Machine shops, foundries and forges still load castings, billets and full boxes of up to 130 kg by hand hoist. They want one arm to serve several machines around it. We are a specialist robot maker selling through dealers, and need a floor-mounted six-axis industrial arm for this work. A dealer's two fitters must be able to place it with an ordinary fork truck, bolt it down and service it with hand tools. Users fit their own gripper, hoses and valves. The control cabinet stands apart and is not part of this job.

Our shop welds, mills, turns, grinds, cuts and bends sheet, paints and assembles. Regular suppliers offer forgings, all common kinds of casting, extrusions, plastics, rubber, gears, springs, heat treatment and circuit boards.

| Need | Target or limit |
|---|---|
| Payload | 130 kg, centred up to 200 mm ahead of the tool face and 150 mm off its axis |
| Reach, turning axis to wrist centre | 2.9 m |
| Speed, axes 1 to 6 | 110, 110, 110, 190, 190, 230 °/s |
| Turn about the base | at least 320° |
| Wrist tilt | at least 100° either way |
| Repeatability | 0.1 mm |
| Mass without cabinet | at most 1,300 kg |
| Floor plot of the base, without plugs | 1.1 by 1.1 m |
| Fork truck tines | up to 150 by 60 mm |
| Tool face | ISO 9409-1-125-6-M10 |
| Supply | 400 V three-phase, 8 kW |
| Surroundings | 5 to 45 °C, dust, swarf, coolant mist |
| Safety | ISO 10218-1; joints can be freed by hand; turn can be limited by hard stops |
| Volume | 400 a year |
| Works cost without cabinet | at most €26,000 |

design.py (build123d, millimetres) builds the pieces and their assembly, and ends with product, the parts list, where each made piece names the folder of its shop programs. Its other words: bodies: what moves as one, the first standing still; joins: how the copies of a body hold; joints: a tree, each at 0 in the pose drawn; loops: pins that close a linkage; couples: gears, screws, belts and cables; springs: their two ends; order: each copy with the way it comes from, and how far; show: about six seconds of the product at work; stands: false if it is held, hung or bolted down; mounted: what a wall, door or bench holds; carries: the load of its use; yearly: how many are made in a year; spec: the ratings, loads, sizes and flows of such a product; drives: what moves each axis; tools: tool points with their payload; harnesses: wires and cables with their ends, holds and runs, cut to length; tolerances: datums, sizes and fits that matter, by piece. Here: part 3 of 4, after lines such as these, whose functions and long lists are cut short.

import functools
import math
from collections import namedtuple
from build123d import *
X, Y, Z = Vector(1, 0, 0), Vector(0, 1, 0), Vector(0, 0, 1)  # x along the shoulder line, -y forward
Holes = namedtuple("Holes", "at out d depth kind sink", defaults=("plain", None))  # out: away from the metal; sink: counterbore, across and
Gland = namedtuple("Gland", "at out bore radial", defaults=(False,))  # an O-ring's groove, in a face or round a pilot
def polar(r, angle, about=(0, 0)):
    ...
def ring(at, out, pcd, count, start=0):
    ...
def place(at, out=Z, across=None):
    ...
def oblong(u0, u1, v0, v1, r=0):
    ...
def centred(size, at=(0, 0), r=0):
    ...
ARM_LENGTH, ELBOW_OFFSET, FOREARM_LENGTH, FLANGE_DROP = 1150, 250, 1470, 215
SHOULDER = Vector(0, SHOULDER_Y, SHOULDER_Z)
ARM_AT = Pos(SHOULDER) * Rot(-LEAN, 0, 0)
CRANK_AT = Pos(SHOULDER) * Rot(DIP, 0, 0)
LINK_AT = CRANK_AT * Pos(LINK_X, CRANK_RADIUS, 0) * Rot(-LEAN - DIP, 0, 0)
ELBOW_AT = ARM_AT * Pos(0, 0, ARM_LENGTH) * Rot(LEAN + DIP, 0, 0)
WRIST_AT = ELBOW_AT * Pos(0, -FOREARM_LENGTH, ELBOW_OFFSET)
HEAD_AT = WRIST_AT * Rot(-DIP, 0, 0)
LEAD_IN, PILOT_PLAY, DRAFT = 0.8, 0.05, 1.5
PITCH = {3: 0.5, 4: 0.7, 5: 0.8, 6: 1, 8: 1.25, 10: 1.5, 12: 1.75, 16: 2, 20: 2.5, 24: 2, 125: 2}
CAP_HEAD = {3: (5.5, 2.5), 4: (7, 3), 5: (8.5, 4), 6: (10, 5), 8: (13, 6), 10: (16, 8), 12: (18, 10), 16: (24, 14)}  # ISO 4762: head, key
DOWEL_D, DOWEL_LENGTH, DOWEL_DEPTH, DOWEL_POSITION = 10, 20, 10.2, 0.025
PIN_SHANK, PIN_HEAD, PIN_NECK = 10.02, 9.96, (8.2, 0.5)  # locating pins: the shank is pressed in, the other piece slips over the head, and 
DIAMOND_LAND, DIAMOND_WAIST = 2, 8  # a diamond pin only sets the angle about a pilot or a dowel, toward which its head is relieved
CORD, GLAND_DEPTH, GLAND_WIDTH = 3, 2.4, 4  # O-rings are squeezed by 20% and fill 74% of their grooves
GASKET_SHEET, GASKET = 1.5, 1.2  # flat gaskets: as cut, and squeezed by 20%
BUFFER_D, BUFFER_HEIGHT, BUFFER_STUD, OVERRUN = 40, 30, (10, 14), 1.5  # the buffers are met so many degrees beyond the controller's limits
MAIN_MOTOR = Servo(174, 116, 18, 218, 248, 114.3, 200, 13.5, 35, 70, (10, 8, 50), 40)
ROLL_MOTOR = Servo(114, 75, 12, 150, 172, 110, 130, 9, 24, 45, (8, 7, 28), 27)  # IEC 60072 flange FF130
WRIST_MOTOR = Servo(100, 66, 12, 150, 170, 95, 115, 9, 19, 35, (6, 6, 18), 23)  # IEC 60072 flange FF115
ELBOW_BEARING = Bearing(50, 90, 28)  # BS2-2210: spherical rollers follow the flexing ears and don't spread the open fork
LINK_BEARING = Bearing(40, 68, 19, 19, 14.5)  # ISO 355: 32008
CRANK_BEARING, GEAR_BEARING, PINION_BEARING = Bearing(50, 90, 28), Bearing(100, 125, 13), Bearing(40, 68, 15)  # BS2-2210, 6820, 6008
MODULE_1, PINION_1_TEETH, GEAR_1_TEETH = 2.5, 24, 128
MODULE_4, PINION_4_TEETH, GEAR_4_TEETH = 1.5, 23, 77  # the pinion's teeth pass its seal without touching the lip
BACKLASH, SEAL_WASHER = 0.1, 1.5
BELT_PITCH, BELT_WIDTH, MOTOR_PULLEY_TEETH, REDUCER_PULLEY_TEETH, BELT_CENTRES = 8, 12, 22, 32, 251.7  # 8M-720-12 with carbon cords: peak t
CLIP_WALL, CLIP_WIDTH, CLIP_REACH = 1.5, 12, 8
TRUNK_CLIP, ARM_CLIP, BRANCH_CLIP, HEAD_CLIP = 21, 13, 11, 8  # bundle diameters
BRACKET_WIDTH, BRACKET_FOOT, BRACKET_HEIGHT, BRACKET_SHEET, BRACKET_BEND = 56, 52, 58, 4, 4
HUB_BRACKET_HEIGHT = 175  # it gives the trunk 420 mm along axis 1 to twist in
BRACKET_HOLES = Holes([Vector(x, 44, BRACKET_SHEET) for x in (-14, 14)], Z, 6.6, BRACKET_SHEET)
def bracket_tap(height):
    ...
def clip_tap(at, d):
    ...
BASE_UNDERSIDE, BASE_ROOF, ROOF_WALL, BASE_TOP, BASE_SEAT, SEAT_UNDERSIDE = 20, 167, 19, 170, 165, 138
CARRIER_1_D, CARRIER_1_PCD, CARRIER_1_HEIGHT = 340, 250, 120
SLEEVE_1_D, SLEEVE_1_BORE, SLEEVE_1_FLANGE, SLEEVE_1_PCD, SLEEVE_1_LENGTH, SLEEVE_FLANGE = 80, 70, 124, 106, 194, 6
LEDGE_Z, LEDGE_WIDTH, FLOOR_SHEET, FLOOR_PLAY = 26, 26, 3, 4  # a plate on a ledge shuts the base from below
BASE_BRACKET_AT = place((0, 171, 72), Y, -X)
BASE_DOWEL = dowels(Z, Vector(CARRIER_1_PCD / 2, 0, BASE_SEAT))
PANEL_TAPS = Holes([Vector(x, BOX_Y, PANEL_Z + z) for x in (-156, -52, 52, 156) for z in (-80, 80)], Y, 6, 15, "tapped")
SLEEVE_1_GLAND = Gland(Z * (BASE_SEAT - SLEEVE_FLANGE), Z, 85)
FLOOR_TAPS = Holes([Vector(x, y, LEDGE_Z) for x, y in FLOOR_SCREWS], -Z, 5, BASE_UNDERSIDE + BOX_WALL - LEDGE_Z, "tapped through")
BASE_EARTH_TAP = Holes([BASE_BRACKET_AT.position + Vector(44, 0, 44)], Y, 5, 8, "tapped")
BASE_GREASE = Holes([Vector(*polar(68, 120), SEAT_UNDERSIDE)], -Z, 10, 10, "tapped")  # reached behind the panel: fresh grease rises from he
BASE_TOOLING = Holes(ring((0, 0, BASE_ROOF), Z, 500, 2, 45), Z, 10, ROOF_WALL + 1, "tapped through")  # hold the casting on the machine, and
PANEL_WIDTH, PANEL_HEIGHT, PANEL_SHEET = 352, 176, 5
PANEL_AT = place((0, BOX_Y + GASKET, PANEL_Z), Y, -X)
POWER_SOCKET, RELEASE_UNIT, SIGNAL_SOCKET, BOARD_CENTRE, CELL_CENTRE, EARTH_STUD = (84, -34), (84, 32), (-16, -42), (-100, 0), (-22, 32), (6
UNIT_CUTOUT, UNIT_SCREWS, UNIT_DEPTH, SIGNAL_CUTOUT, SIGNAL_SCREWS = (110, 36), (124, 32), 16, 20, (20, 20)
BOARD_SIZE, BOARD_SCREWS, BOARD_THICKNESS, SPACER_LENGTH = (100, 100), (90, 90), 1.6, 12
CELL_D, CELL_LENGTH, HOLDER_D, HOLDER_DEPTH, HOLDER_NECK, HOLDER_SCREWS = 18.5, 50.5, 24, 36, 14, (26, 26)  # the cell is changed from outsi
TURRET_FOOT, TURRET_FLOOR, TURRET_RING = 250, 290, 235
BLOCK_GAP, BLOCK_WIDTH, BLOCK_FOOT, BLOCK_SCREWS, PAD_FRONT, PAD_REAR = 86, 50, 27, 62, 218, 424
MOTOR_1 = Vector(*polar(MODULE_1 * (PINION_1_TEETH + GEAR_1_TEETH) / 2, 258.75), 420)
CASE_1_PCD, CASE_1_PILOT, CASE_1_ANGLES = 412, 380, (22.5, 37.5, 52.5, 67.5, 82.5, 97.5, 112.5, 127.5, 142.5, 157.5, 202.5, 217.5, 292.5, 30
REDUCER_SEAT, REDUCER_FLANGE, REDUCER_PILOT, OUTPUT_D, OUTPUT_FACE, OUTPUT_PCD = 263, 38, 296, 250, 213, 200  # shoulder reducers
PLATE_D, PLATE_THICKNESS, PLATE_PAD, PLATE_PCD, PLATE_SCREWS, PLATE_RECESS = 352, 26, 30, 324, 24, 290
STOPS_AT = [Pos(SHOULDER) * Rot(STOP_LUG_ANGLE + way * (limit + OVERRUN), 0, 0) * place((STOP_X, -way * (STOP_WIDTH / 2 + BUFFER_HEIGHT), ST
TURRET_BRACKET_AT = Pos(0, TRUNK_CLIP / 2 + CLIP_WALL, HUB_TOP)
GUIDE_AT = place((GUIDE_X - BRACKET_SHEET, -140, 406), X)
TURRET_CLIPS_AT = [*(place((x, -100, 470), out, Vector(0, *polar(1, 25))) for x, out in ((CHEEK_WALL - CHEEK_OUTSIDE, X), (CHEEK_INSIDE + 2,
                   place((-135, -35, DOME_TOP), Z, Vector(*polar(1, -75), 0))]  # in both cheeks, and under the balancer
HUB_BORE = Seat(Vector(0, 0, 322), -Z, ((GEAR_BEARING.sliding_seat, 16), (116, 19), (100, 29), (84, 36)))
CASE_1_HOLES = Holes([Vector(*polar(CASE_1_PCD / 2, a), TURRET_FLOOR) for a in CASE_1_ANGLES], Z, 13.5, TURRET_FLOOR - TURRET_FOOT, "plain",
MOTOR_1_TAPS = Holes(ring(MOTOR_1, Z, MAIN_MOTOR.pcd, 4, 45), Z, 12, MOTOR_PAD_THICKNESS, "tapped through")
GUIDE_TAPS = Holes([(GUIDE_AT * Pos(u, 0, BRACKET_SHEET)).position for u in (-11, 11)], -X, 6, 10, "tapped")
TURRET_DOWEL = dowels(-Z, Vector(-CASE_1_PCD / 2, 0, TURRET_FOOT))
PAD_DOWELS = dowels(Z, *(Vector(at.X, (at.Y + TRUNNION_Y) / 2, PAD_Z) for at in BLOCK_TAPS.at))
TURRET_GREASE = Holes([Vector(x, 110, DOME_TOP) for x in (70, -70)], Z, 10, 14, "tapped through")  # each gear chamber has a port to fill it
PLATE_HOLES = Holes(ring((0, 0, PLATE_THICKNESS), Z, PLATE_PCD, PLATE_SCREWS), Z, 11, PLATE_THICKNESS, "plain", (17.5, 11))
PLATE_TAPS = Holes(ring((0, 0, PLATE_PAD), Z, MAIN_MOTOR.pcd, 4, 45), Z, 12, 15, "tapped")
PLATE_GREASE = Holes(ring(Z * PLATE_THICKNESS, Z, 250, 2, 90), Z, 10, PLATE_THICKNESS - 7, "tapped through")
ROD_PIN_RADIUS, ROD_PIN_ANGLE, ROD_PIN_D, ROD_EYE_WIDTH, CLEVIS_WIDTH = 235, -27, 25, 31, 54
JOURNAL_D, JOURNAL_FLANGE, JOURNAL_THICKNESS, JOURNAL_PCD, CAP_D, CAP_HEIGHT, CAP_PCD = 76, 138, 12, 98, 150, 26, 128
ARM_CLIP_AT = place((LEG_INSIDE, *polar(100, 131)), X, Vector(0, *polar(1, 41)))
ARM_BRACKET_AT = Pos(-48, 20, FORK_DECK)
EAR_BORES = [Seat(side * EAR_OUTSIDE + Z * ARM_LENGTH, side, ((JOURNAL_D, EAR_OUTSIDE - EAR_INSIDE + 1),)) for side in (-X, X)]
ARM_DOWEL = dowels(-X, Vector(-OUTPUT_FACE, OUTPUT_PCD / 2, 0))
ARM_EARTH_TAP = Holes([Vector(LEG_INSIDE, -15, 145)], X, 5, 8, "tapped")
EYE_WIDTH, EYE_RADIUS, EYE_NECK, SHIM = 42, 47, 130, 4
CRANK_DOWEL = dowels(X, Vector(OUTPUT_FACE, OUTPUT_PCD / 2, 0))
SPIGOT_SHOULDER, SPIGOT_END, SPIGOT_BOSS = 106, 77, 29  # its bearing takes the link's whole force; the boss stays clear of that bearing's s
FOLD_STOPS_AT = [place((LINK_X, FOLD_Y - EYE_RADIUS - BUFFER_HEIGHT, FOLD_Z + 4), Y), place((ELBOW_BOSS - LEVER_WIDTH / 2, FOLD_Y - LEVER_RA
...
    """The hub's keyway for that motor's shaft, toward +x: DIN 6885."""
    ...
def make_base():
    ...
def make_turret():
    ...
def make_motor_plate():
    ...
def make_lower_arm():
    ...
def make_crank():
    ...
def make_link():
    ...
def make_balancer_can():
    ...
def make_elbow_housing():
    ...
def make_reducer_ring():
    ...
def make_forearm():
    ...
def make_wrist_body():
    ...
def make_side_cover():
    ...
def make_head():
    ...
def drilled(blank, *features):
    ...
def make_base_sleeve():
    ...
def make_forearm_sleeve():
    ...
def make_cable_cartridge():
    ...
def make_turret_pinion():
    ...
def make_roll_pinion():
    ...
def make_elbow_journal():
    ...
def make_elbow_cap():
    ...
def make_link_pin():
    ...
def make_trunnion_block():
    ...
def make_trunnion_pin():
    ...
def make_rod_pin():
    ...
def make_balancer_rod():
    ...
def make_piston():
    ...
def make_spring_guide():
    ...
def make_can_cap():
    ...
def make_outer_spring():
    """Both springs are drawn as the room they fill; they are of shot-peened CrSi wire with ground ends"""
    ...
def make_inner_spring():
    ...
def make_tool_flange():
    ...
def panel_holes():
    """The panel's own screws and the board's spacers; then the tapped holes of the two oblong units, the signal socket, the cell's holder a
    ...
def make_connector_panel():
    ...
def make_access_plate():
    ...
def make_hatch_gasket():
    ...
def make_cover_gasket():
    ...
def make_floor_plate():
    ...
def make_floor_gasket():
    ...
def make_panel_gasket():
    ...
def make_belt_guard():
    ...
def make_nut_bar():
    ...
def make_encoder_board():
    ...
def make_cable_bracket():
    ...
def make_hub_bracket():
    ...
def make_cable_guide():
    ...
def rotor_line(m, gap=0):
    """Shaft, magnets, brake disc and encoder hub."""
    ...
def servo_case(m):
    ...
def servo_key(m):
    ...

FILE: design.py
def servo_rotor(m):
    with BuildPart() as rotor:
        add(turned([(0, -m.shaft_length), (m.shaft / 2 - 1, -m.shaft_length), (m.shaft / 2, 1 - m.shaft_length), (m.shaft / 2, -6 if m is MAIN_MOTOR else -5), (m.shaft / 2 + 2, -6 if m is MAIN_MOTOR else -5), *rotor_line(m)[1:]]))
        add(servo_key(m), mode=Mode.SUBTRACT)
        if m is MAIN_MOTOR:
            cut(SHAFT_END_TAP)
    return rotor.part


# ---- Bought: cycloidal reducers, each with its main bearings and output seal.
SHAFT_END_TAP = Holes([-Z * MAIN_MOTOR.shaft_length], -Z, 12, 28)
CASE_1_TAPS = Holes(ring(Z * (TURRET_FOOT - BASE_SEAT), Z, CASE_1_PCD, 24, 7.5), Z, 12, 26)
OUTPUT_4_TAPS = Holes(ring(Z * OUTPUT_4_FACE, Z, ROOT_PCD, ROOT_SCREWS, 9), Z, 10, 20)
SLEEVE_4_TAPS = Holes(ring(Z * OUTPUT_4_FACE, Z, SLEEVE_4_PCD, 4, 45), Z, 5, 13)
OUTPUT_5_TAPS = Holes(ring(Z * OUTPUT_5_FACE, Z, OUTPUT_5_PCD, 8), Z, 10, 22)
INPUT_5_TAPS = Holes(ring(-Z * PULLEY_FACE, -Z, PULLEY_PCD, 4), -Z, 5, 14)
OUTPUT_6_TAPS = Holes(ring(Z * OUTPUT_6_FACE, Z, OUTPUT_6_PCD, 12, 15), Z, 8, 15)
CARRIER_1_HOLES = Holes(ring(Z * CARRIER_1_HEIGHT, Z, CARRIER_1_PCD, 12, 15), Z, 17.5, CARRIER_1_HEIGHT, "plain", (26, 28))
OUTPUT_HOLES = Holes(ring(Z * 34, Z, OUTPUT_PCD, 12, 15), Z, 17.5, 90, "plain", (26, 20))
CASE_4_HOLES = Holes(ring(-Z * CASE_4_FLANGE, -Z, CASE_4_PCD, 12, 15), -Z, 11, CASE_4_FLANGE)
CASE_5_HOLES = Holes(ring(Z * CASE_5_FLANGE, Z, CASE_5_PCD, 8), Z, 11, CASE_5_FLANGE)
CASE_6_HOLES = Holes(ring(Z * CASE_6_LENGTH, Z, CASE_6_PCD, 8, 22.5), Z, 9, CASE_6_LENGTH, "plain", (14, 9))
PULLEY_HOLES = Holes(ring(-Z * (PULLEY_FACE + PULLEY_WIDTH), -Z, PULLEY_PCD, 4), -Z, 5.5, PULLEY_WIDTH, "plain", (10, 6))
CARRIER_1_GLAND, CASE_1_GLAND = Gland(Z * 0, -Z, 300), Gland(Z * (TURRET_FOOT - BASE_SEAT), Z, 385)
PLATE_GLAND, OUTPUT_GLAND = Gland(Z * REDUCER_FLANGE, Z, 300), Gland(Z * (OUTPUT_FACE - REDUCER_SEAT), -Z, 230)
CASE_4_GLAND, SLEEVE_4_GLAND = Gland(Z * 13, Z, CASE_4_PILOT - 2 * GLAND_DEPTH, True), Gland(Z * (OUTPUT_4_FACE - GLAND_WIDTH / 2), Z, 72, True)
CELL_CAP_TAP = Holes([Z * 3], -Z, HOLDER_D, CELL_LENGTH - HOLDER_DEPTH - 1.5)
PULLEY_TAP, COUPLING_TAP = (Holes([Vector(0, 20, z)], Y, 6, 10.5) for z in (-10, -22))
RACE_1, RACE_SHOULDER, RACE_4, RACE_5, RACE_6 = (CARRIER_1_D, 30, 75), (OUTPUT_D, -20, 25), (OUTPUT_4_D, -18, -4), (OUTPUT_5_D, 12, 40), (124, 4, 24)  # across, from, to


def with_race(blank, race, mode=Mode.ADD):
    """The main bearings, drawn as one ring on the inner part that runs in a groove of the case."""
    (d, start, end), gap = race, 0 if mode == Mode.ADD else 0.05
    with BuildPart() as unit:
        add(blank)
        add(rod(d / 2 + 5 + gap, start - gap, end + gap, bore=d / 2 - 1), mode=mode)
    return unit.part


def dowel_hole(r, angle, z, out):
    return Holes([Vector(*polar(r, angle), z)], out, DOWEL_D, DOWEL_DEPTH - 0.5)


def make_locating_pin():
    """The shank lies under z = 0."""
    half = DOWEL_LENGTH / 2
    return shaft([(PIN_SHANK, -half, -PIN_NECK[1]), (PIN_NECK[0], -PIN_NECK[1], 0), (PIN_HEAD, 0, half)])


def make_diamond_pin():
    """The head's two lands face along y."""
    land = DIAMOND_LAND / 2
    corner = math.sqrt(PIN_HEAD ** 2 / 4 - land ** 2)
    relief = [(DOWEL_D, -DOWEL_D), (land, -DOWEL_D), (land, -corner), (DIAMOND_WAIST / 2, 0), (land, corner), (land, DOWEL_D), (DOWEL_D, DOWEL_D)]
    with BuildPart() as pin:
        add(make_locating_pin())
        add([prism([(side * u, v) for u, v in relief], "z", 0, DOWEL_LENGTH) for side in (-1, 1)], mode=Mode.SUBTRACT)
    return pin.part


def make_reducer_1_carrier():
    return drilled(with_race(shaft([(CARRIER_1_D - PILOT_PLAY, 0, CARRIER_1_HEIGHT)], 138), RACE_1), CARRIER_1_GLAND, CARRIER_1_HOLES, dowel_hole(CARRIER_1_PCD / 2, 0, 0, -Z))


def make_reducer_1_case():
    face = TURRET_FOOT - BASE_SEAT
    return drilled(with_race(shaft([(394, 9, 45), (442, 45, face), (CASE_1_PILOT - PILOT_PLAY, face, face + 12)], CARRIER_1_D + 0.1), RACE_1, Mode.SUBTRACT), CASE_1_GLAND, CASE_1_TAPS, dowel_hole(CASE_1_PCD / 2, 180, face, Z))


def make_centre_gear_1():
    shoulder = HUB_BORE.at.Z + HUB_BORE.steps[0][1] - GEAR_BEARING.width - BASE_SEAT
    with BuildPart() as gear:
        add(toothed(MODULE_1, GEAR_1_TEETH, 127, 152, math.degrees(math.atan2(MOTOR_1.Y, MOTOR_1.X)) + 180 / GEAR_1_TEETH))
        add(shaft([(137.9, 80, 130), (110, 130, shoulder), (GEAR_BEARING.journal, shoulder, shoulder + GEAR_BEARING.width)]))
        cut(Holes([Z * 200], Z, SLEEVE_1_D + 6, 200), Holes(ring(Z * 152, Z, CARRIER_1_PCD, 12, 15), Z, 32, 25))
    return gear.part


def make_shoulder_reducer_case():
    steps = [(REDUCER_PILOT - PILOT_PLAY, -38, 0), (PLATE_D - 6, 0, REDUCER_FLANGE), (PLATE_RECESS - PILOT_PLAY, REDUCER_FLANGE, REDUCER_FLANGE + 6)]
    return drilled(with_race(shaft(steps, OUTPUT_D + 0.1), RACE_SHOULDER, Mode.SUBTRACT), PLATE_GLAND, Holes(ring(Z * REDUCER_FLANGE, Z, PLATE_PCD, PLATE_SCREWS), Z, 11, REDUCER_FLANGE))


def make_shoulder_reducer_output():
    face = OUTPUT_FACE - REDUCER_SEAT
    return drilled(with_race(shaft([(OUTPUT_D - PILOT_PLAY, face, 34)], 53), RACE_SHOULDER), OUTPUT_GLAND, OUTPUT_HOLES, dowel_hole(OUTPUT_PCD / 2, 0, face, -Z))


def make_input_gear():
    with BuildPart() as gear:
        add(shaft([(50, -80, -6)]))
        add(toothed(2, 16, -102, -80))
        cut(Holes([-Z * 6], Z, 13.5, 100, "plain", (MAIN_MOTOR.shaft, 66)))
        add(keyway(MAIN_MOTOR, -68, 0), mode=Mode.SUBTRACT)
    return gear.part


def make_reducer_4_case():
    return drilled(with_race(shaft([(CASE_4_D, -CASE_4_FLANGE, 0), (CASE_4_PILOT - PILOT_PLAY, 0, 26)], OUTPUT_4_D + 0.1), RACE_4, Mode.SUBTRACT), CASE_4_GLAND, CASE_4_HOLES)


def make_reducer_4_output():
    with BuildPart() as output:
        add(with_race(shaft([(OUTPUT_4_D - PILOT_PLAY, -32, OUTPUT_4_FACE)], 72), RACE_4))
        add(rod(42.05, -20.05, -6.95), mode=Mode.SUBTRACT)
        cut(OUTPUT_4_TAPS, SLEEVE_4_TAPS, SLEEVE_4_GLAND, dowel_hole(ROOT_PCD / 2, 27, OUTPUT_4_FACE, Z))
    return output.part


def make_centre_gear_4():
    with BuildPart() as gear:
        add(toothed(MODULE_4, GEAR_4_TEETH, -56, -38, 180 / GEAR_4_TEETH))
        add(shaft([(71.9, -40, -20), (84, -20, -7), (71.9, -7, 10)]))
        cut(Holes([Z * 10], Z, SLEEVE_4_D + 9, 70))
    return gear.part


def make_reducer_5_case():
    steps = [(CASE_5_PILOT - PILOT_PLAY, -10, 0), (CASE_5_D, 0, CASE_5_FLANGE), (178, CASE_5_FLANGE, 48)]
    return drilled(with_race(shaft(steps), RACE_5, Mode.SUBTRACT), CASE_5_HOLES, Holes([Z * 48], Z, 69.1, 60, "plain", (OUTPUT_5_D + 0.1, 45.1)))


def make_reducer_5_output():
    return drilled(with_race(shaft([(OUTPUT_5_D - PILOT_PLAY, 3, OUTPUT_5_FACE)]), RACE_5), OUTPUT_5_TAPS, Holes([Z * 3], -Z, CARTRIDGE_D + 1, 60, "plain", (69.1, 37.1)), dowel_hole(OUTPUT_5_PCD / 2, 112.5, OUTPUT_5_FACE, Z))


def make_reducer_5_input():
    return drilled(shaft([(69, -PULLEY_FACE, 40)], CARTRIDGE_D + 3), INPUT_5_TAPS)


def make_reducer_6_case():
    return drilled(with_race(shaft([(CASE_6_PILOT - PILOT_PLAY, -14, 0), (CASE_6_D, 0, CASE_6_LENGTH)]), RACE_6, Mode.SUBTRACT), CASE_6_HOLES, Holes([Z * CASE_6_LENGTH], Z, 46, 50, "plain", (RACE_6[0] + 0.1, 34.1)))


def make_reducer_6_output():
    return drilled(with_race(shaft([(RACE_6[0], -4, 31), (OUTPUT_6_D - PILOT_PLAY, 31, OUTPUT_6_FACE)]), RACE_6), OUTPUT_6_TAPS, Holes([-Z * 4], -Z, 44, 41), dowel_hole(OUTPUT_6_PCD / 2, 180, OUTPUT_6_FACE, Z))


def make_reducer_6_input():
    """Drawn like the motor's shaft, which it faces across the coupling."""
    with BuildPart() as stub:
        add(shaft([(WRIST_MOTOR.shaft, -WRIST_MOTOR.shaft_length, -12), (43.9, -12, 4)]))
        add(servo_key(WRIST_MOTOR), mode=Mode.SUBTRACT)
    return stub.part


def jaws(turn, start, end):
    return [prism([polar(11, a - 18), polar(19, a - 18), polar(19, a + 18), polar(11, a + 18)], "z", start, end) for a in range(turn, 360, 120)]


def make_coupling_hub():
    with BuildPart() as hub:
        add([shaft([(40, -32, -12)], WRIST_MOTOR.shaft), *jaws(30, -44, -31)])
        cut(COUPLING_TAP)
        add(keyway(WRIST_MOTOR, -33, 0), mode=Mode.SUBTRACT)
    return hub.part


def make_coupling_spider():
    with BuildPart() as spider:
        add(rod(17.5, -46, -32, bore=10))
        add(jaws(30, -50, -30) + jaws(90, -50, -30), mode=Mode.SUBTRACT)
    return spider.part


def pitch_radius(teeth):
    return teeth * BELT_PITCH / (2 * math.pi)


def pulley(teeth):
    r, back = pitch_radius(teeth) - 0.8, -PULLEY_FACE - PULLEY_WIDTH
    with BuildPart() as wheel:
        with BuildSketch(Plane.XY.offset(back)):
            Circle(r)
            with PolarLocations(r - 0.9, teeth):
                Circle(2.5, mode=Mode.SUBTRACT)
        extrude(amount=PULLEY_WIDTH)
    return wheel.part


def make_motor_pulley():
    with BuildPart() as wheel:
        add([pulley(MOTOR_PULLEY_TEETH), rod(20, -PULLEY_FACE, -5)])
        add([rod(pitch_radius(MOTOR_PULLEY_TEETH) + 2, z, z + 1.2) for z in (-PULLEY_FACE - PULLEY_WIDTH, -PULLEY_FACE - 1.2)])
        cut(Holes([Z * 0], Z, WRIST_MOTOR.shaft, 40), PULLEY_TAP)
        add(keyway(WRIST_MOTOR, -40, 0), mode=Mode.SUBTRACT)
    return wheel.part


def make_reducer_pulley():
    """It has no flanges, so the belt slides off; its collar centres it on the reducer's input."""
    return drilled([pulley(REDUCER_PULLEY_TEETH), rod(36.3, -PULLEY_FACE, 2.5 - PULLEY_FACE, bore=34.52)], Holes([Z * 0], Z, CARTRIDGE_D + 3, 40), PULLEY_HOLES)


def make_belt():
    small, large = pitch_radius(MOTOR_PULLEY_TEETH), pitch_radius(REDUCER_PULLEY_TEETH)
    wrap = 90 - math.degrees(math.asin((large - small) / BELT_CENTRES))
    with BuildPart() as belt:  # drawn to the land between its teeth
        with BuildSketch(Plane.XY.offset(-PULLEY_FACE - (PULLEY_WIDTH + BELT_WIDTH) / 2)):
            for grow, mode in ((1.7, Mode.ADD), (-0.78, Mode.SUBTRACT)):
                with BuildLine():
                    a = CenterArc((0, 0), large + grow, wrap, 360 - 2 * wrap)
                    b = CenterArc((BELT_CENTRES, 0), small + grow, -wrap, 2 * wrap)
                    Line(a @ 1, b @ 0)
                    Line(b @ 1, a @ 0)
                make_face(mode=mode)
        extrude(amount=BELT_WIDTH)
    return belt.part


# ---- Bought: bearings, seals and fittings
def taper_outer(b):
    h = (b.outside - b.bore) / 2
    return turned([(b.outside / 2, 0, 1), (b.outside / 2, b.cup), (b.outside / 2 - 0.14 * h, b.cup), (b.outside / 2 - 0.36 * h, 0)])


def taper_inner(b):
    """The cone, with its rollers and its sheet-steel grease ring drawn as one with it"""
    h, r, face = (b.outside - b.bore) / 2, b.bore / 2, b.width - b.cone
    race = lambda z: (b.outside / 2 - h * (0.36 - 0.22 * z / b.cup) - 0.04, z)
    rim, lip = b.outside / 2 - 0.8, b.cup + 0.04
    shield = [(r + 0.45 * h, b.width - 0.3), (rim - 0.3, b.width - 0.3), (rim - 0.3, lip), (rim, lip), (rim, b.width)]
    return turned([(r, face), (r + 0.3 * h, face), (r + 0.3 * h, face + 3), race(face + 1.5), race(b.cup - 1), (r + 0.45 * h, b.cup + 1), *shield, (r, b.width, 1)])


def ball_outer(b):
    h = (b.outside - b.bore) / 2
    with BuildPart() as race:
        add(rod(b.outside / 2, 0, b.width, bore=b.outside / 2 - 0.3 * h, edge=0.8))
        with Locations((0, 0, b.width / 2)):
            Torus(b.bore / 2 + h / 2, 0.28 * h + 0.04, mode=Mode.SUBTRACT)
    return race.part


def ball_inner(b):
    """The inner ring, with its balls drawn as one ring."""
    h = (b.outside - b.bore) / 2
    with BuildPart() as race:
        add(rod(b.bore / 2 + 0.3 * h, 0, b.width, bore=b.bore / 2))
        with Locations((0, 0, b.width / 2)):
            Torus(b.bore / 2 + h / 2, 0.28 * h)
    return race.part


def spherical_outer(b):
    h = (b.outside - b.bore) / 2
    with BuildPart() as race:
        add(rod(b.outside / 2, 0, b.width, edge=0.8))
        with Locations((0, 0, b.width / 2)):
            Sphere(b.outside / 2 - 0.2 * h + 0.04, mode=Mode.SUBTRACT)
    return race.part


def spherical_inner(b):
    """The inner ring, with its two rows of rollers and its seals drawn as one ring"""
    h = (b.outside - b.bore) / 2
    with BuildPart() as race:
        add(rod(b.outside / 2, 1, b.width - 1, bore=b.bore / 2))
        with Locations((0, 0, b.width / 2)):
            Sphere(b.outside / 2 - 0.2 * h, mode=Mode.INTERSECT)
        add(rod(b.bore / 2 + 0.2 * h, 0, b.width, bore=b.bore / 2))
    return race.part


def lip_seal(bore, outside, width):
    """Drawn free: the lip grips the shaft by 0.3 a side, the rim its bore by 0.15. The air side is z = 0."""
    r, h = bore / 2 - 0.3, (outside - bore) / 2 + 0.45
    return turned([(r + a * h, b * width) for a, b in ((0.93, 0), (1, 0.1), (1, 1), (0.74, 1), (0.74, 0.28), (0.28, 0.28), (0.34, 0.95), (0.2, 0.95), (0, 0.72), (0.18, 0.28), (0.18, 0))])


def o_ring(gland):
    (r0, z0, _), _, (r1, z1, _), _ = gland_section(gland)
    with BuildPart() as cord, Locations(place(gland.at + gland.out * (z0 + z1) / 2, gland.out)):
        Torus((r0 + r1) / 2, CORD / 2)
    return cord.part


def make_rod_end():
    with BuildPart() as body:
        add([rod(30, -11, 11, out=X, edge=3), rod(16.75, -94, -26)])
        with BuildSketch(Plane.XY.offset(-94)):
            RegularPolygon(18, 6, major_radius=False)
        extrude(amount=12)
        cut(ROD_END_TAP)
        Sphere(21.46, rotation=(0, 90, 0), mode=Mode.SUBTRACT)
    return body.part


def make_rod_end_ball():
    with BuildPart() as ball:
        Sphere(21.43, rotation=(0, 90, 0))
        add(rod(30, -ROD_EYE_WIDTH / 2, ROD_EYE_WIDTH / 2, out=X, bore=ROD_PIN_D / 2), mode=Mode.INTERSECT)
    return ball.part


def make_circlip():
    with BuildPart() as clip:
        add(rod(15.5, CIRCLIP_GROOVE[1], CIRCLIP_GROOVE[1] + 1.2, bore=CIRCLIP_GROOVE[0] / 2))
        Box(20, 3, 200, align=(Align.MIN, Align.CENTER, Align.CENTER), mode=Mode.SUBTRACT)
    return clip.part


def hexagon(flats, height, bore):
    with BuildPart() as nut:
        with BuildSketch():
            RegularPolygon(flats / 2, 6, major_radius=False)
            Circle(bore / 2, mode=Mode.SUBTRACT)
        extrude(amount=height)
    return nut.part


def make_lock_nut():
    with BuildPart() as nut:
        add([hexagon(30, 18, 20), turned([(10, 18), (14, 18), (12, 24), (10, 24)])])
    return nut.part


def socket_screw(d, length, key, head):
    with BuildPart() as screw:
        add(turned([(0, -length), (d / 2 - 0.5, -length), (d / 2, 0.5 - length), *head, (0, head[-1][1])]))
        with BuildSketch(Plane.XY.offset(head[-1][1])):
            RegularPolygon(key / 2, 6, major_radius=False)
        extrude(amount=-0.55 * d, mode=Mode.SUBTRACT)
    return screw.part


@functools.cache
def cap_screw(d, length):
    head, key = CAP_HEAD[d]
    return socket_screw(d, length, key, [(d / 2, 0), (head / 2, 0), (head / 2, 0.9 * d), (head / 2 - 0.1 * d, d)])


def make_grease_plug():
    return socket_screw(10, 10, 5, [(5, -0.5), (4.5, 0)])


@functools.cache
def cable_clip(d):
    """A P-clip: the bundle runs along y above x = 0, the screw stands at +x."""
    with BuildPart() as clip:
        add(rod(d / 2 + CLIP_WALL - 0.1, -CLIP_WIDTH / 2, CLIP_WIDTH / 2, Z * (d / 2 + CLIP_WALL), Y))
        add(prism(oblong(0, d / 2 + CLIP_REACH + 6, -CLIP_WIDTH / 2, CLIP_WIDTH / 2), "z", 0, 2 * CLIP_WALL))
        add(rod(d / 2, -CLIP_WIDTH, CLIP_WIDTH, Z * (d / 2 + CLIP_WALL), Y), mode=Mode.SUBTRACT)
        cut(Holes([Vector(d / 2 + CLIP_REACH, 0, 2 * CLIP_WALL)], Z, 4.3, 2 * CLIP_WALL))
    return clip.part


def make_grommet():
    d = MOTOR_4_CABLE_HOLE.d
    return shaft([(d + 2, -HOUSING_WALL - 3, -HOUSING_WALL), (d, -HOUSING_WALL, 0), (d + 6, 0, 3)], 18)


def make_sleeve_grommet():
    r, lip = SLEEVE_1_BORE / 2, TRUNK_CLIP / 2 + 1
    return turned([(r + 0.3, -10), (r + 0.3, 0), (r + 4, 0), (r + 4, 2.5), (lip, 2.5), (lip, 1), (r - 3, 0), (r - 3, -10)])


def dust_grommet(d, bundle, at, way, half=4):
    """A split plug, drawn opened round its bundle, which the harness's bend takes off centre."""
    return drilled(rod(d / 2 + 0.3, -half, half, way * at.dot(way), way), Holes([at + way * half], way, bundle + 2, 2 * half))


def make_buffer():
    d, length = BUFFER_STUD
    return turned([(0, -length), (d / 2, -length), (d / 2, 0), (BUFFER_D / 2, 0), (BUFFER_D / 2, BUFFER_HEIGHT, 4), (0, BUFFER_HEIGHT)])


def make_grease_nipple():
    with BuildPart() as nipple:
        add([hexagon(11, 4, 2), turned([(0, -6), (5, -6), (5, 0), (2.4, 6), (2.4, 8), (3.25, 9), (2.2, 12), (0, 12)])])
    return nipple.part


def panel_unit(outside):
    with BuildPart() as unit:
        add(prism(centred((UNIT_SCREWS[0] + 12, UNIT_SCREWS[1] + 12), r=4), "z", 0, 5))
        add(prism(centred((UNIT_CUTOUT[0] - 1, UNIT_CUTOUT[1] - 1), r=3), "z", -UNIT_DEPTH, outside))
        cut(Holes(corners_of(UNIT_SCREWS, z=5), Z, 4.5, 5))
    return unit.part


def power_pins(z):
    return [Vector(11 * (k % 8) - 38.5, 8 * (k // 8) - 12, z) for k in range(32)]


def make_power_socket():
    return drilled(panel_unit(26), Holes(power_pins(26), Z, 3, 12))


def make_brake_release():
    """The buttons lie 4 mm down in wells, and are dead until the key is turned."""
    wells = Holes([Vector(14.5 * k - 46, 0, 16) for k in range(6)], Z, 12, 7)
    with BuildPart() as unit:
        add([panel_unit(16), rod(8, 15, 20, X * 44, edge=1)])
        cut(wells)
        add([rod(4.5, -9, -4, at, edge=1) for at in wells.at])
        add(prism(centred((2, 8), (44, 0)), "z", 10, 21), mode=Mode.SUBTRACT)
    return unit.part


def make_cell_holder():
    with BuildPart() as holder:
        add([prism(centred((34, 34), r=3), "z", 0, 3), rod(HOLDER_D / 2, -HOLDER_DEPTH, HOLDER_NECK)])
        add(rod(CELL_D / 2 + 0.25, 2 - HOLDER_DEPTH, HOLDER_NECK), mode=Mode.SUBTRACT)
        cut(Holes(corners_of(HOLDER_SCREWS, z=3), Z, 3.2, 3))
    return holder.part


def make_signal_socket():
    with BuildPart() as socket:
        add([prism(centred((28, 28), r=3), "z", 0, 3), rod(SIGNAL_CUTOUT / 2 - 0.2, -12, 0), rod(11, 3, 22)])
        cut(Holes(corners_of(SIGNAL_SCREWS, z=3), Z, 3.2, 3), Holes([Z * 22], Z, 18, 12))
    return socket.part


# ---- Where the units sit
def at_point(frame, *point):
    return (frame * Pos(*point)).position


def way_of(frame, way):
    return at_point(frame, way) - frame.position


def bracket_clip(at, d, height=BRACKET_HEIGHT):
    tap = bracket_tap(height).at[0]
    return at * place((tap.X - d / 2 - CLIP_REACH, 0, tap.Z), -Y)


SIDES = (-X, X)
PLATES_AT = [place(SHOULDER + side * (REDUCER_SEAT + REDUCER_FLANGE), side, Z.cross(side)) for side in SIDES]
CASES_AT = [at * Pos(0, 0, -REDUCER_FLANGE) for at in PLATES_AT]
OUTPUTS_AT = [frame * place(side * REDUCER_SEAT, side) for frame, side in zip((ARM_AT, CRANK_AT), SIDES)]
MAIN_MOTORS_AT = [place(MOTOR_1, Z, -X), *(at * Pos(0, 0, PLATE_PAD) for at in PLATES_AT)]

MAIN_ROTORS_AT = [place(MOTOR_1, Z, -Vector(MOTOR_1.X, MOTOR_1.Y).normalized()), *MAIN_MOTORS_AT[1:]]
SEAL_WASHERS_AT = [at * place(Z * z, -Z) for at, z in zip(MAIN_ROTORS_AT, (PINION_1_SCREW, -102, -102))]
MESH_4 = Vector(MOTOR_4.X, 0, MOTOR_4.Z - ELBOW_OFFSET).normalized()
MOTOR_4_AT, ROTOR_4_AT = ELBOW_AT * place(MOTOR_4, Y, -X), ELBOW_AT * place(MOTOR_4, Y, -MESH_4)
WRIST_MOTORS_AT = [WRIST_AT * place(MOTOR_5, X, Z), HEAD_AT * place(Z * HEAD_FLOOR, Z, -X)]
REDUCER_1_AT, REDUCER_5_AT = Pos(0, 0, BASE_SEAT), WRIST_AT * place(X * WRIST_SEAT, X)
INPUT_6_AT = WRIST_MOTORS_AT[1] * Pos(0, 0, -78) * Rot(180, 0, 0)
SET_SCREWS_AT = [at * place((0, m.shaft / 2 + 8, tap.at[0].Z), Y) for at, m, tap in zip((ROTOR_4_AT, *WRIST_MOTORS_AT), (ROLL_MOTOR, WRIST_MOTOR, WRIST_MOTOR), (PINION_4_TAP, PULLEY_TAP, COUPLING_TAP))]
FLANGE_AT = HEAD_AT * REDUCER_6_AT * Pos(0, 0, OUTPUT_6_FACE)
CARTRIDGE_AT = HEAD_AT * place(X * CARTRIDGE_TAPS.at[0].X, -X)
SLEEVE_1_AT, SLEEVE_4_AT = Pos(0, 0, BASE_SEAT - SLEEVE_FLANGE), ELBOW_AT * FOREARM_AT * Rot(180, 0, 0)
JOURNALS_AT = [ARM_AT * place(seat.at, -seat.out) for seat in EAR_BORES]
CAPS_AT = [at * place(-Z * JOURNAL_THICKNESS, -Z) for at in JOURNALS_AT]
EYES_AT = [LINK_AT, LINK_AT * Pos(0, 0, ARM_LENGTH) * Rot(180, 0, 0)]
LINK_BEARINGS_AT = [eye * place(side * (EYE_WIDTH / 2 - LINK_BEARING.width), side) for eye in EYES_AT for side in SIDES]
LINK_PINS_AT = [eye * place(side * EYE_WIDTH / 2, -side) for eye, side in zip(EYES_AT, SIDES)]
ELBOW_BEARINGS_AT = [ELBOW_AT * place(side * LUG_SEAT, side) for side in SIDES]
GEAR_BEARING_AT = place(HUB_BORE.at + Z * HUB_BORE.steps[0][1], -Z)
CRANK_BEARING_AT = ARM_AT * place(X * SPIGOT_SHOULDER, -X)
PINION_BEARING_AT = ELBOW_AT * place(PINION_4_SEAT.at + Y * PINION_4_SEAT.steps[0][1], -Y)
BLOCKS_AT = [place(TRUNNION + side * BLOCK_GAP, side, Z.cross(side)) for side in SIDES]
TRUNNIONS_AT = [at * place(Z * BLOCK_WIDTH, -Z) for at in BLOCKS_AT]
PISTON_AT, ROD_END_AT, CAN_CAP_AT = CAN_AT * Pos(0, 0, ROD_REACH - PISTON_FROM_EYE), CAN_AT * Pos(0, 0, ROD_REACH), CAN_AT * place(Z * CAN_REAR, -Z)
ROD_PIN_AT = place(ROD_EYE + X * CLEVIS_WIDTH / 2, -X)
HOLDER_AT = PANEL_AT * Pos(*CELL_CENTRE, PANEL_SHEET)
BOARD_AT = PANEL_AT * place((*BOARD_CENTRE, -SPACER_LENGTH), -Z)
BUFFERS_AT = STOPS_AT + [ARM_AT * at for at in FOLD_STOPS_AT]
BRACKETS_AT = [BASE_BRACKET_AT, ARM_AT * ARM_BRACKET_AT, ELBOW_AT * ELBOW_BRACKET_AT, ELBOW_AT * FOREARM_AT * TIP_BRACKET_AT]
CLIPS_AT = {
    TRUNK_CLIP: [bracket_clip(BRACKETS_AT[0], TRUNK_CLIP), bracket_clip(TURRET_BRACKET_AT, TRUNK_CLIP, HUB_BRACKET_HEIGHT)],
    ARM_CLIP: [GUIDE_CLIP_AT, ARM_AT * ARM_CLIP_AT, bracket_clip(BRACKETS_AT[1], ARM_CLIP), bracket_clip(BRACKETS_AT[2], ARM_CLIP)],
    BRANCH_CLIP: [bracket_clip(BRACKETS_AT[3], BRANCH_CLIP), *TURRET_CLIPS_AT],
    HEAD_CLIP: [WRIST_AT * BELT_CLIP_AT, HEAD_AT * HEAD_CLIP_AT, WRIST_AT * NECK_CLIP_AT]}
O_RINGS = {
    "Base sleeve O-ring": (SLEEVE_1_GLAND, [Pos()]), "Carrier O-ring": (CARRIER_1_GLAND, [REDUCER_1_AT]), "Turret O-ring": (CASE_1_GLAND, [REDUCER_1_AT]),
    "Plate O-ring": (PLATE_GLAND, CASES_AT), "Output O-ring": (OUTPUT_GLAND, OUTPUTS_AT), "Housing O-ring": (HOUSING_GLAND, [ELBOW_AT]),
    "Roll case O-ring": (CASE_4_GLAND, [ELBOW_AT * REDUCER_4_AT]), "Forearm sleeve O-ring": (SLEEVE_4_GLAND, [ELBOW_AT * REDUCER_4_AT])}


def on_floor(frame, seat, step):
    """On the floor of that step of a seat."""
    return frame * place(seat.at - seat.out * seat.steps[step][1], seat.out)


def heads(holes, *frames, rise=0):
    """Where a screw's head bears at each of these holes."""
    return [frame * place(at + holes.out * (rise - (holes.sink[1] if holes.sink else 0)), holes.out) for frame in frames or [Pos()] for at in holes.at]


SCREWS = {  # ISO 4762, class 12.9, set with thread locker, and tightened as 8.8 on aluminium: thread, length, places
    "Floor screw": (5, 14, heads(FLOOR_TAPS, rise=GASKET + FLOOR_SHEET)),
    "Base sleeve screw": (5, 16, heads(SLEEVE_1_HOLES, SLEEVE_1_AT)),
    "Carrier screw": (16, 120, heads(CARRIER_1_HOLES, REDUCER_1_AT)),
    "Turret screw": (12, 60, heads(CASE_1_HOLES)),
    "Main motor screw": (12, 30, heads(MOTOR_1_TAPS, rise=MAIN_MOTOR.flange) + heads(PLATE_TAPS, *PLATES_AT, rise=MAIN_MOTOR.flange)),
    "Pinion screw": (12, 65, [SEAL_WASHERS_AT[0] * Pos(0, 0, SEAL_WASHER)]),
    "Input gear screw": (12, 50, [at * Pos(0, 0, SEAL_WASHER) for at in SEAL_WASHERS_AT[1:]]),
    "Output screw": (16, 90, heads(OUTPUT_HOLES, *OUTPUTS_AT)),
    "Plate screw": (10, 70, heads(PLATE_HOLES, *PLATES_AT)),
    "Block screw": (12, 40, heads(BLOCK_HOLES, *BLOCKS_AT)),
    "Trunnion screw": (5, 14, heads(TRUNNION_HOLES, *TRUNNIONS_AT)),
    "Journal screw": (10, 30, heads(JOURNAL_HOLES, *JOURNALS_AT)),
    "Cap screw": (4, 20, heads(CAP_HOLES, *CAPS_AT)),
    "Roll motor screw": (8, 25, heads(MOTOR_4_TAPS, ELBOW_AT, rise=ROLL_MOTOR.flange)),
    "Ring screw": (8, 80, heads(RING_HOLES, ELBOW_AT * RING_AT)),
    "Roll case screw": (10, 40, heads(CASE_4_HOLES, ELBOW_AT * REDUCER_4_AT)),
    "Forearm sleeve screw": (5, 16, heads(SLEEVE_4_HOLES, SLEEVE_4_AT)),
    "Forearm screw": (10, 40, heads(ROOT_HOLES, ELBOW_AT * FOREARM_AT)),
    "Wrist screw": (12, 50, heads(JOINT_HOLES, ELBOW_AT * FOREARM_AT, rise=JOINT_WASHER)),
    "Tilt case screw": (10, 45, heads(CASE_5_HOLES, REDUCER_5_AT)),
    "Tilt motor screw": (8, 35, [WRIST_AT * place(at - X * 1.6, -X) for at in MOTOR_5_SLOTS]),
    "Pulley screw": (5, 20, heads(PULLEY_HOLES, REDUCER_5_AT)),
    "Cover screw": (5, 25, heads(COVER_HOLES, WRIST_AT, rise=GASKET)),
    "Guard screw": (4, 8, heads(GUARD_TAPS, WRIST_AT, rise=GUARD_SHEET)),
    "Access plate screw": (5, 12, heads(HATCH_TAPS, WRIST_AT, rise=GASKET + HATCH_SHEET)),
    "Head screw": (10, 30, heads(HEAD_HOLES, HEAD_AT)),
    "Cartridge screw": (4, 12, heads(CARTRIDGE_HOLES, CARTRIDGE_AT)),
    "Flange motor screw": (8, 25, heads(MOTOR_6_TAPS, HEAD_AT, rise=WRIST_MOTOR.flange)),
    "Flange case screw": (8, 35, heads(CASE_6_HOLES, HEAD_AT * REDUCER_6_AT)),
    "Flange screw": (8, 25, heads(FLANGE_HOLES, FLANGE_AT)),
    "Bracket screw": (6, 12, heads(BRACKET_HOLES, *BRACKETS_AT, TURRET_BRACKET_AT) + heads(GUIDE_TAPS, rise=BRACKET_SHEET)),
    "Clip screw": (4, 10, [heads(clip_tap(at, d), rise=2 * CLIP_WALL)[0] for d, places in CLIPS_AT.items() for at in places]),
    "Panel screw": (6, 16, heads(PANEL_TAPS, rise=GASKET + PANEL_SHEET)),
    "Board screw": (3, 6, heads(Holes(corners_of(BOARD_SCREWS, z=BOARD_THICKNESS), Z, 3, 0), BOARD_AT)),
    "Spacer screw": (3, 10, heads(panel_holes()[1], PANEL_AT)),
    "Unit screw": (4, 10, heads(panel_holes()[2], PANEL_AT, rise=5)),
    "Socket screw": (3, 8, heads(panel_holes()[3], PANEL_AT, rise=3)),
    "Earth screw": (5, 6, [PANEL_AT * place((*EARTH_STUD, 0), -Z), *heads(BASE_EARTH_TAP), *heads(ARM_EARTH_TAP, ARM_AT)]),  # on bare metal; the other housings are earthed through their motors
}
NIPPLE_AT, RING_PLUG_AT = (heads(port, ELBOW_AT * RING_AT)[0] for port in RING_GREASE)
PLUGS_AT = heads(TURRET_GREASE) + heads(PLATE_GREASE, *PLATES_AT) + [RING_PLUG_AT] + heads(WRIST_PLUG_TAPS, WRIST_AT) + heads(BASE_TOOLING)
DOWELS_AT = heads(PAD_DOWELS, rise=-DOWEL_LENGTH / 2)[::2]  # each trunnion block has a dowel in front, which takes the balancer's pull, and a diamond pin behind
LOCATING_PINS_AT = heads(TIP_DOWELS, ELBOW_AT * FOREARM_AT)
PINNED = [(BASE_DOWEL, Pos(), 1), (ARM_DOWEL, ARM_AT, -1), (CRANK_DOWEL, CRANK_AT, -1), (ROOT_DOWEL, ELBOW_AT * FOREARM_AT, 1),
          (HEAD_DOWEL, HEAD_AT, 1), (FLANGE_DOWEL, FLANGE_AT, 1), (TURRET_DOWEL, Pos(), 1)]  # 1: the shank is pressed into this hole; -1: into the reducer's
DIAMOND_PINS_AT = [frame * place(at, way * hole.out, at - hole.out * at.dot(hole.out)) for hole, frame, way in PINNED for at in hole.at] + [place(at, Z, Y) for at in PAD_DOWELS.at[1::2]]


def copies(piece, places):
    return [at * piece for at in places]


def o_rings(name):
    gland, places = O_RINGS[name]
    return copies(o_ring(gland), places)


def screws(name):
    d, length, places = SCREWS[name]
    return copies(cap_screw(d, length), places)


if __name__ == "__main__":
    assembly = Compound(children=[
        Pos() * make_base(),  # Base-1
        place(Z * LEDGE_Z, -Z) * make_floor_gasket(),  # Floor gasket-1
        place(Z * (LEDGE_Z - GASKET), -Z) * make_floor_plate(),  # Floor plate-1
        PANEL_AT * Pos(0, 0, -GASKET) * make_panel_gasket(),  # Panel gasket-1
        PANEL_AT * make_connector_panel(),  # Connector panel-1
        PANEL_AT * Pos(*POWER_SOCKET, PANEL_SHEET) * make_power_socket(),  # Power socket-1
        PANEL_AT * Pos(*SIGNAL_SOCKET, PANEL_SHEET) * make_signal_socket(),  # Signal socket-1
        PANEL_AT * Pos(*RELEASE_UNIT, PANEL_SHEET) * make_brake_release(),  # Brake release-1
        BOARD_AT * make_encoder_board(),  # Encoder board-1
        *copies(hexagon(5.5, SPACER_LENGTH, 3), [PANEL_AT * Pos(at) for at in corners_of(BOARD_SCREWS, BOARD_CENTRE, -SPACER_LENGTH)]),  # Board spacer
        HOLDER_AT * make_cell_holder(),  # Cell holder-1
        HOLDER_AT * rod(CELL_D / 2, 2 - HOLDER_DEPTH, 2 - HOLDER_DEPTH + CELL_LENGTH, edge=1),  # Backup cell-1
        HOLDER_AT * drilled(rod(14.5, 3, HOLDER_NECK + 6, edge=1), CELL_CAP_TAP),  # Cell cap-1
        SLEEVE_1_AT * make_base_sleeve(),  # Base sleeve-1
        SLEEVE_1_AT * Pos(0, 0, SLEEVE_1_LENGTH) * make_sleeve_grommet(),  # Sleeve grommet-1
        REDUCER_1_AT * make_reducer_1_carrier(),  # Turret reducer carrier-1
        REDUCER_1_AT * make_reducer_1_case(),  # Turret reducer case-1
        REDUCER_1_AT * make_centre_gear_1(),  # Turret centre gear-1
        Pos() * make_turret(),  # Turret-1
        GEAR_BEARING_AT * ball_outer(GEAR_BEARING),  # Gear bearing outer-1
        GEAR_BEARING_AT * ball_inner(GEAR_BEARING),  # Gear bearing inner-1
        on_floor(Pos(), HUB_BORE, 2) * lip_seal(80, 100, 10),  # Base sleeve seal-1
        place(MOTOR_1 - Z * 10, -Z) * lip_seal(70, 90, 10),  # Turret pinion seal-1
        *copies(servo_case(MAIN_MOTOR), MAIN_MOTORS_AT),  # Main motor
        *copies(servo_rotor(MAIN_MOTOR), MAIN_ROTORS_AT),  # Main rotor
        *copies(servo_key(MAIN_MOTOR), MAIN_ROTORS_AT),  # Main key
        MAIN_ROTORS_AT[0] * make_turret_pinion(),  # Turret pinion-1
        *copies(make_shoulder_reducer_case(), CASES_AT),  # Shoulder reducer case
        *copies(make_shoulder_reducer_output(), OUTPUTS_AT),  # Shoulder reducer output
        *copies(make_input_gear(), MAIN_ROTORS_AT[1:]),  # Input gear
        *copies(make_motor_plate(), PLATES_AT),  # Motor plate
        *copies(lip_seal(50, 72, 8), [at * place(-Z * 6, -Z) for at in MAIN_MOTORS_AT[1:]]),  # Input seal
        *copies(make_buffer(), BUFFERS_AT),  # Buffer
        ARM_AT * make_lower_arm(),  # Lower arm-1
        CRANK_AT * make_crank(),  # Crank-1
        CRANK_BEARING_AT * spherical_outer(CRANK_BEARING),  # Crank bearing outer-1
        CRANK_BEARING_AT * spherical_inner(CRANK_BEARING),  # Crank bearing inner-1
        LINK_AT * make_link(),  # Link-1
        *copies(taper_outer(LINK_BEARING), LINK_BEARINGS_AT),  # Link bearing outer
        *copies(taper_inner(LINK_BEARING), LINK_BEARINGS_AT),  # Link bearing inner
        *copies(make_link_pin(), LINK_PINS_AT),  # Link pin
        *copies(rod(25, EYE_WIDTH, EYE_WIDTH + SHIM, bore=20.1), LINK_PINS_AT),  # Link spacer
        *copies(rod(25, -CONE_GAP / 2, CONE_GAP / 2, out=X, bore=20.1), EYES_AT),  # Cone spacer
        *copies(rod(LINK_WASHER_D / 2, LINK_GRIP, LINK_GRIP + LINK_WASHER, bore=LINK_WASHER_BORE / 2), LINK_PINS_AT),  # Link washer
        *copies(make_lock_nut(), [*(at * Pos(0, 0, LINK_GRIP + LINK_WASHER) for at in LINK_PINS_AT), on_floor(PISTON_AT, PISTON_WELL, 0)]),  # Lock nut
        CAN_AT * make_balancer_can(),  # Balancer can-1
        CAN_CAP_AT * make_can_cap(),  # Can cap-1
        on_floor(CAN_AT, CAN_NOSE_BORE, 0) * rod((ROD_BUSH[0] + BUSH_GRIP) / 2, 0, ROD_BUSH[1], bore=ROD_D / 2),  # Rod bush-1
        *copies(rod((TRUNNION_BUSH[0] + BUSH_GRIP) / 2, 0, TRUNNION_BUSH[1], bore=TRUNNION_D / 2 + 0.01), [on_floor(CAN_AT, seat, 0) for seat in CAN_TRUNNION_BORES]),  # Trunnion bush
        *copies(make_trunnion_block(), BLOCKS_AT),  # Trunnion block
        *copies(make_trunnion_pin(), TRUNNIONS_AT),  # Trunnion pin
        PISTON_AT * make_balancer_rod(),  # Balancer rod-1
        PISTON_AT * make_piston(),  # Piston-1
        PISTON_AT * rod(WEAR_GROOVE[0] / 2 + WEAR_THICKNESS, WEAR_GROOVE[1], WEAR_GROOVE[1] + WEAR_WIDTH, bore=WEAR_GROOVE[0] / 2),  # Wear band-1
        PISTON_AT * make_spring_guide(),  # Spring guide-1
        PISTON_AT * make_outer_spring(),  # Outer spring-1
        PISTON_AT * make_inner_spring(),  # Inner spring-1
        ROD_END_AT * make_rod_end(),  # Rod end-1
        ROD_END_AT * make_rod_end_ball(),  # Rod end ball-1
        ROD_END_AT * place(ROD_END_TAP.at[0], -Z) * hexagon(36, 12, ROD_THREAD),  # Jam nut-1
        ROD_PIN_AT * make_rod_pin(),  # Rod pin-1
        ROD_PIN_AT * make_circlip(),  # Circlip-1
        ELBOW_AT * make_elbow_housing(),  # Elbow housing-1
        *copies(spherical_outer(ELBOW_BEARING), ELBOW_BEARINGS_AT),  # Elbow bearing outer
        *copies(spherical_inner(ELBOW_BEARING), ELBOW_BEARINGS_AT),  # Elbow bearing inner
        *copies(make_elbow_journal(), JOURNALS_AT),  # Elbow journal
        *copies(rod(31, JOURNAL_BODY, JOURNAL_BODY + ELBOW_SHIM, bore=25.1), JOURNALS_AT),  # Elbow shim
        *copies(make_elbow_cap(), CAPS_AT),  # Elbow cap
        MOTOR_4_AT * servo_case(ROLL_MOTOR),  # Roll motor-1
        ROTOR_4_AT * servo_rotor(ROLL_MOTOR),  # Roll rotor-1
        ROTOR_4_AT * servo_key(ROLL_MOTOR),  # Roll key-1
        ROTOR_4_AT * make_roll_pinion(),  # Roll pinion-1
        *copies(rod(3, -8, 0), SET_SCREWS_AT),  # Set screw
        PINION_BEARING_AT * ball_outer(PINION_BEARING),  # Pinion bearing outer-1
        PINION_BEARING_AT * ball_inner(PINION_BEARING),  # Pinion bearing inner-1
        on_floor(ELBOW_AT, PINION_4_SEAT, 1) * lip_seal(40, 62, 7),  # Roll pinion seal-1
        on_floor(ELBOW_AT, SLEEVE_4_SEAT, 0) * lip_seal(45, 62, 8),  # Forearm sleeve seal-1
        heads(MOTOR_4_CABLE_HOLE, ELBOW_AT)[0] * make_grommet(),  # Grommet-1
        ELBOW_AT * RING_AT * make_reducer_ring(),  # Reducer ring-1
        ELBOW_AT * REDUCER_4_AT * make_reducer_4_case(),  # Roll reducer case-1
        ELBOW_AT * REDUCER_4_AT * make_reducer_4_output(),  # Roll reducer output-1
        ELBOW_AT * place(REDUCER_4_AT.position, -Y, MESH_4) * make_centre_gear_4(),  # Roll centre gear-1
        SLEEVE_4_AT * make_forearm_sleeve(),  # Forearm sleeve-1
        ELBOW_AT * FOREARM_AT * make_forearm(),  # Forearm-1
        WRIST_AT * make_wrist_body(),  # Wrist body-1
        *copies(rod(12, 0, JOINT_WASHER, bore=6.5), heads(JOINT_HOLES, ELBOW_AT * FOREARM_AT)),  # Wrist washer
        WRIST_AT * place(X * (GUARD_X - GUARD_SHEET), X) * make_belt_guard(),  # Belt guard-1
        WRIST_AT * place(X * COVER_JOINT, -X) * make_cover_gasket(),  # Cover gasket-1
        WRIST_AT * Pos(-GASKET, 0, 0) * make_side_cover(),  # Side cover-1
        WRIST_AT * place((HATCH_X, HATCH_Y, 0), X) * make_hatch_gasket(),  # Hatch gasket-1
        WRIST_AT * place((HATCH_X + GASKET, HATCH_Y, 0), X) * make_access_plate(),  # Access plate-1
        *copies(servo_case(WRIST_MOTOR), WRIST_MOTORS_AT),  # Wrist motor
        *copies(servo_rotor(WRIST_MOTOR), WRIST_MOTORS_AT),  # Wrist rotor
        *copies(servo_key(WRIST_MOTOR), [*WRIST_MOTORS_AT, INPUT_6_AT]),  # Wrist key
        *copies(rod(8, 0, 1.6, bore=4.2), [WRIST_AT * place(at, -X) for at in MOTOR_5_SLOTS]),  # Motor washer
        *copies(make_nut_bar(), [WRIST_MOTORS_AT[0] * Pos(0, 0, WRIST_MOTOR.flange) * Rot(0, 0, turn) for turn in (90, 270)]),  # Nut bar
        WRIST_MOTORS_AT[0] * make_motor_pulley(),  # Motor pulley-1
        REDUCER_5_AT * make_reducer_pulley(),  # Reducer pulley-1
        REDUCER_5_AT * make_belt(),  # Belt-1
        REDUCER_5_AT * make_reducer_5_case(),  # Tilt reducer case-1
        HEAD_AT * place(X * WRIST_SEAT, X) * make_reducer_5_output(),  # Tilt reducer output-1
        REDUCER_5_AT * make_reducer_5_input(),  # Tilt reducer input-1
        HEAD_AT * make_head(),  # Head-1
        CARTRIDGE_AT * make_cable_cartridge(),  # Cable cartridge-1
        WRIST_AT * dust_grommet(CARTRIDGE_BORE, HEAD_CLIP, HEAD_PASS, X),  # Cartridge grommet-1
        WRIST_AT * dust_grommet(NECK_HOLE, BRANCH_CLIP, NECK_PASS, Y),  # Neck grommet-1
        *copies(make_coupling_hub(), [WRIST_MOTORS_AT[1], INPUT_6_AT]),  # Coupling hub
        WRIST_MOTORS_AT[1] * make_coupling_spider(),  # Coupling spider-1
        HEAD_AT * REDUCER_6_AT * make_reducer_6_case(),  # Flange reducer case-1
        HEAD_AT * REDUCER_6_AT * make_reducer_6_output(),  # Flange reducer output-1

        INPUT_6_AT * make_reducer_6_input(),  # Flange reducer input-1
        FLANGE_AT * make_tool_flange(),  # Tool flange-1
        *copies(shaft([(DOWEL_D, 0, DOWEL_LENGTH)]), DOWELS_AT),  # Dowel
        *copies(make_diamond_pin(), DIAMOND_PINS_AT),  # Diamond pin
        *copies(make_locating_pin(), LOCATING_PINS_AT),  # Locating pin
        *copies(make_grease_plug(), PLUGS_AT),  # Grease plug
        *copies(make_grease_nipple(), [NIPPLE_AT, *heads(BASE_GREASE)]),  # Grease nipple
        *copies(rod(9, 0, SEAL_WASHER, bore=6.1), SEAL_WASHERS_AT),  # Seal washer
        *o_rings("Base sleeve O-ring"),  # Base sleeve O-ring
        *o_rings("Carrier O-ring"),  # Carrier O-ring
        *o_rings("Turret O-ring"),  # Turret O-ring
        *o_rings("Plate O-ring"),  # Plate O-ring
        *o_rings("Output O-ring"),  # Output O-ring
        *o_rings("Housing O-ring"),  # Housing O-ring
        *o_rings("Roll case O-ring"),  # Roll case O-ring
        *o_rings("Forearm sleeve O-ring"),  # Forearm sleeve O-ring
        *copies(make_cable_bracket(), BRACKETS_AT),  # Cable bracket
        TURRET_BRACKET_AT * make_hub_bracket(),  # Hub bracket-1
        GUIDE_AT * make_cable_guide(),  # Cable guide-1
        *copies(cable_clip(TRUNK_CLIP), CLIPS_AT[TRUNK_CLIP]),  # Trunk clip
        *copies(cable_clip(ARM_CLIP), CLIPS_AT[ARM_CLIP]),  # Arm clip
        *copies(cable_clip(BRANCH_CLIP), CLIPS_AT[BRANCH_CLIP]),  # Branch clip
        *copies(cable_clip(HEAD_CLIP), CLIPS_AT[HEAD_CLIP]),  # Head clip
        *screws("Base sleeve screw"),  # Base sleeve screw
        *screws("Carrier screw"),  # Carrier screw
        *screws("Turret screw"),  # Turret screw
        *screws("Main motor screw"),  # Main motor screw
        *screws("Pinion screw"),  # Pinion screw
        *screws("Input gear screw"),  # Input gear screw
        *screws("Output screw"),  # Output screw
        *screws("Plate screw"),  # Plate screw
        *screws("Block screw"),  # Block screw
        *screws("Trunnion screw"),  # Trunnion screw
        *screws("Journal screw"),  # Journal screw
        *screws("Cap screw"),  # Cap screw
        *screws("Roll motor screw"),  # Roll motor screw
        *screws("Ring screw"),  # Ring screw
        *screws("Roll case screw"),  # Roll case screw
        *screws("Forearm sleeve screw"),  # Forearm sleeve screw
        *screws("Forearm screw"),  # Forearm screw
        *screws("Wrist screw"),  # Wrist screw
        *screws("Tilt case screw"),  # Tilt case screw
        *screws("Tilt motor screw"),  # Tilt motor screw
        *screws("Pulley screw"),  # Pulley screw
        *screws("Cover screw"),  # Cover screw
        *screws("Guard screw"),  # Guard screw
        *screws("Floor screw"),  # Floor screw
        *screws("Access plate screw"),  # Access plate screw
        *screws("Head screw"),  # Head screw
        *screws("Cartridge screw"),  # Cartridge screw
        *screws("Flange motor screw"),  # Flange motor screw
        *screws("Flange case screw"),  # Flange case screw
        *screws("Flange screw"),  # Flange screw
        *screws("Bracket screw"),  # Bracket screw
        *screws("Clip screw"),  # Clip screw
        *screws("Panel screw"),  # Panel screw
        *screws("Board screw"),  # Board screw
        *screws("Spacer screw"),  # Spacer screw
        *screws("Unit screw"),  # Unit screw
        *screws("Socket screw"),  # Socket screw
        *screws("Earth screw"),  # Earth screw
    ])


# ---- The product
def c(name, first=1, last=None):
    """Copies of a piece: one, a run of them, or all of a kind of screw."""
    last = last or (len(SCREWS[name][2]) if name in SCREWS and first == 1 else first)
    return [f"{name}-{k}" for k in range(first, last + 1)]


def each(*names):
    return [copy for name in names for copy in c(name)]


def made(material, finish, *names):
    return {name: {"folder": name.lower().replace(" ", "_"), "material": material, "finish": finish} for name in names}


def bought(name, grams, finish="steel", *taps, material="steel"):
    threads = [{"male": False, "d": t.d, "pitch": PITCH[t.d], "from": at, "to": at - t.out * t.depth} for t in taps for at in t.at]
    return {"bought": name, "material": material, "finish": finish, "grams": grams, **({"threads": threads} if threads else {})}


def bearing(piece, name, outer, inner):
    return {f"{piece} {part}": bought(name, grams, "ground steel", material="bearing steel 100Cr6") for part, grams in (("outer", outer), ("inner", inner))}


def stud(d, length, top=0):
    return {"threads": [{"male": True, "d": d, "pitch": PITCH[d], "from": [0, 0, top], "to": [0, 0, top - length]}]}


WHITE, BLACK = "#e4e3e2 paint", "#1d1d1f paint"
MAIN_SERVO = "AC servo motor 400 V 5.5 kW, 30 N m stall, 90 N m peak, 3500 rpm, 24 V 40 N m brake, 17-bit multi-turn encoder, 174 flange"
ROLL_SERVO = "AC servo motor 400 V 2 kW, 7.5 N m stall, 22 N m peak, 4500 rpm, 24 V 10 N m brake, 17-bit multi-turn encoder, 114 flange"
WRIST_SERVO = "AC servo motor 400 V 1.8 kW, 6.8 N m stall, 20 N m peak, 4500 rpm, 24 V 9 N m brake, 17-bit multi-turn encoder, 100 flange"
REDUCER_1 = "hollow cycloidal reducer, size 320, 35.6:1, with centre gear"
REDUCER_2 = "two-stage cycloidal reducer, size 450, 171:1, with input gear"
REDUCER_4 = "hollow cycloidal reducer, size 120, 36.75:1, with centre gear"
REDUCER_5 = "sealed hollow cycloidal reducer, size 70, 81:1"
REDUCER_6 = "sealed compact cycloidal reducer, size 45, 81:1"
CELL_HOLDER = "panel holder for one 18505 cell, IP65, with screw cap, contact spring and leads"
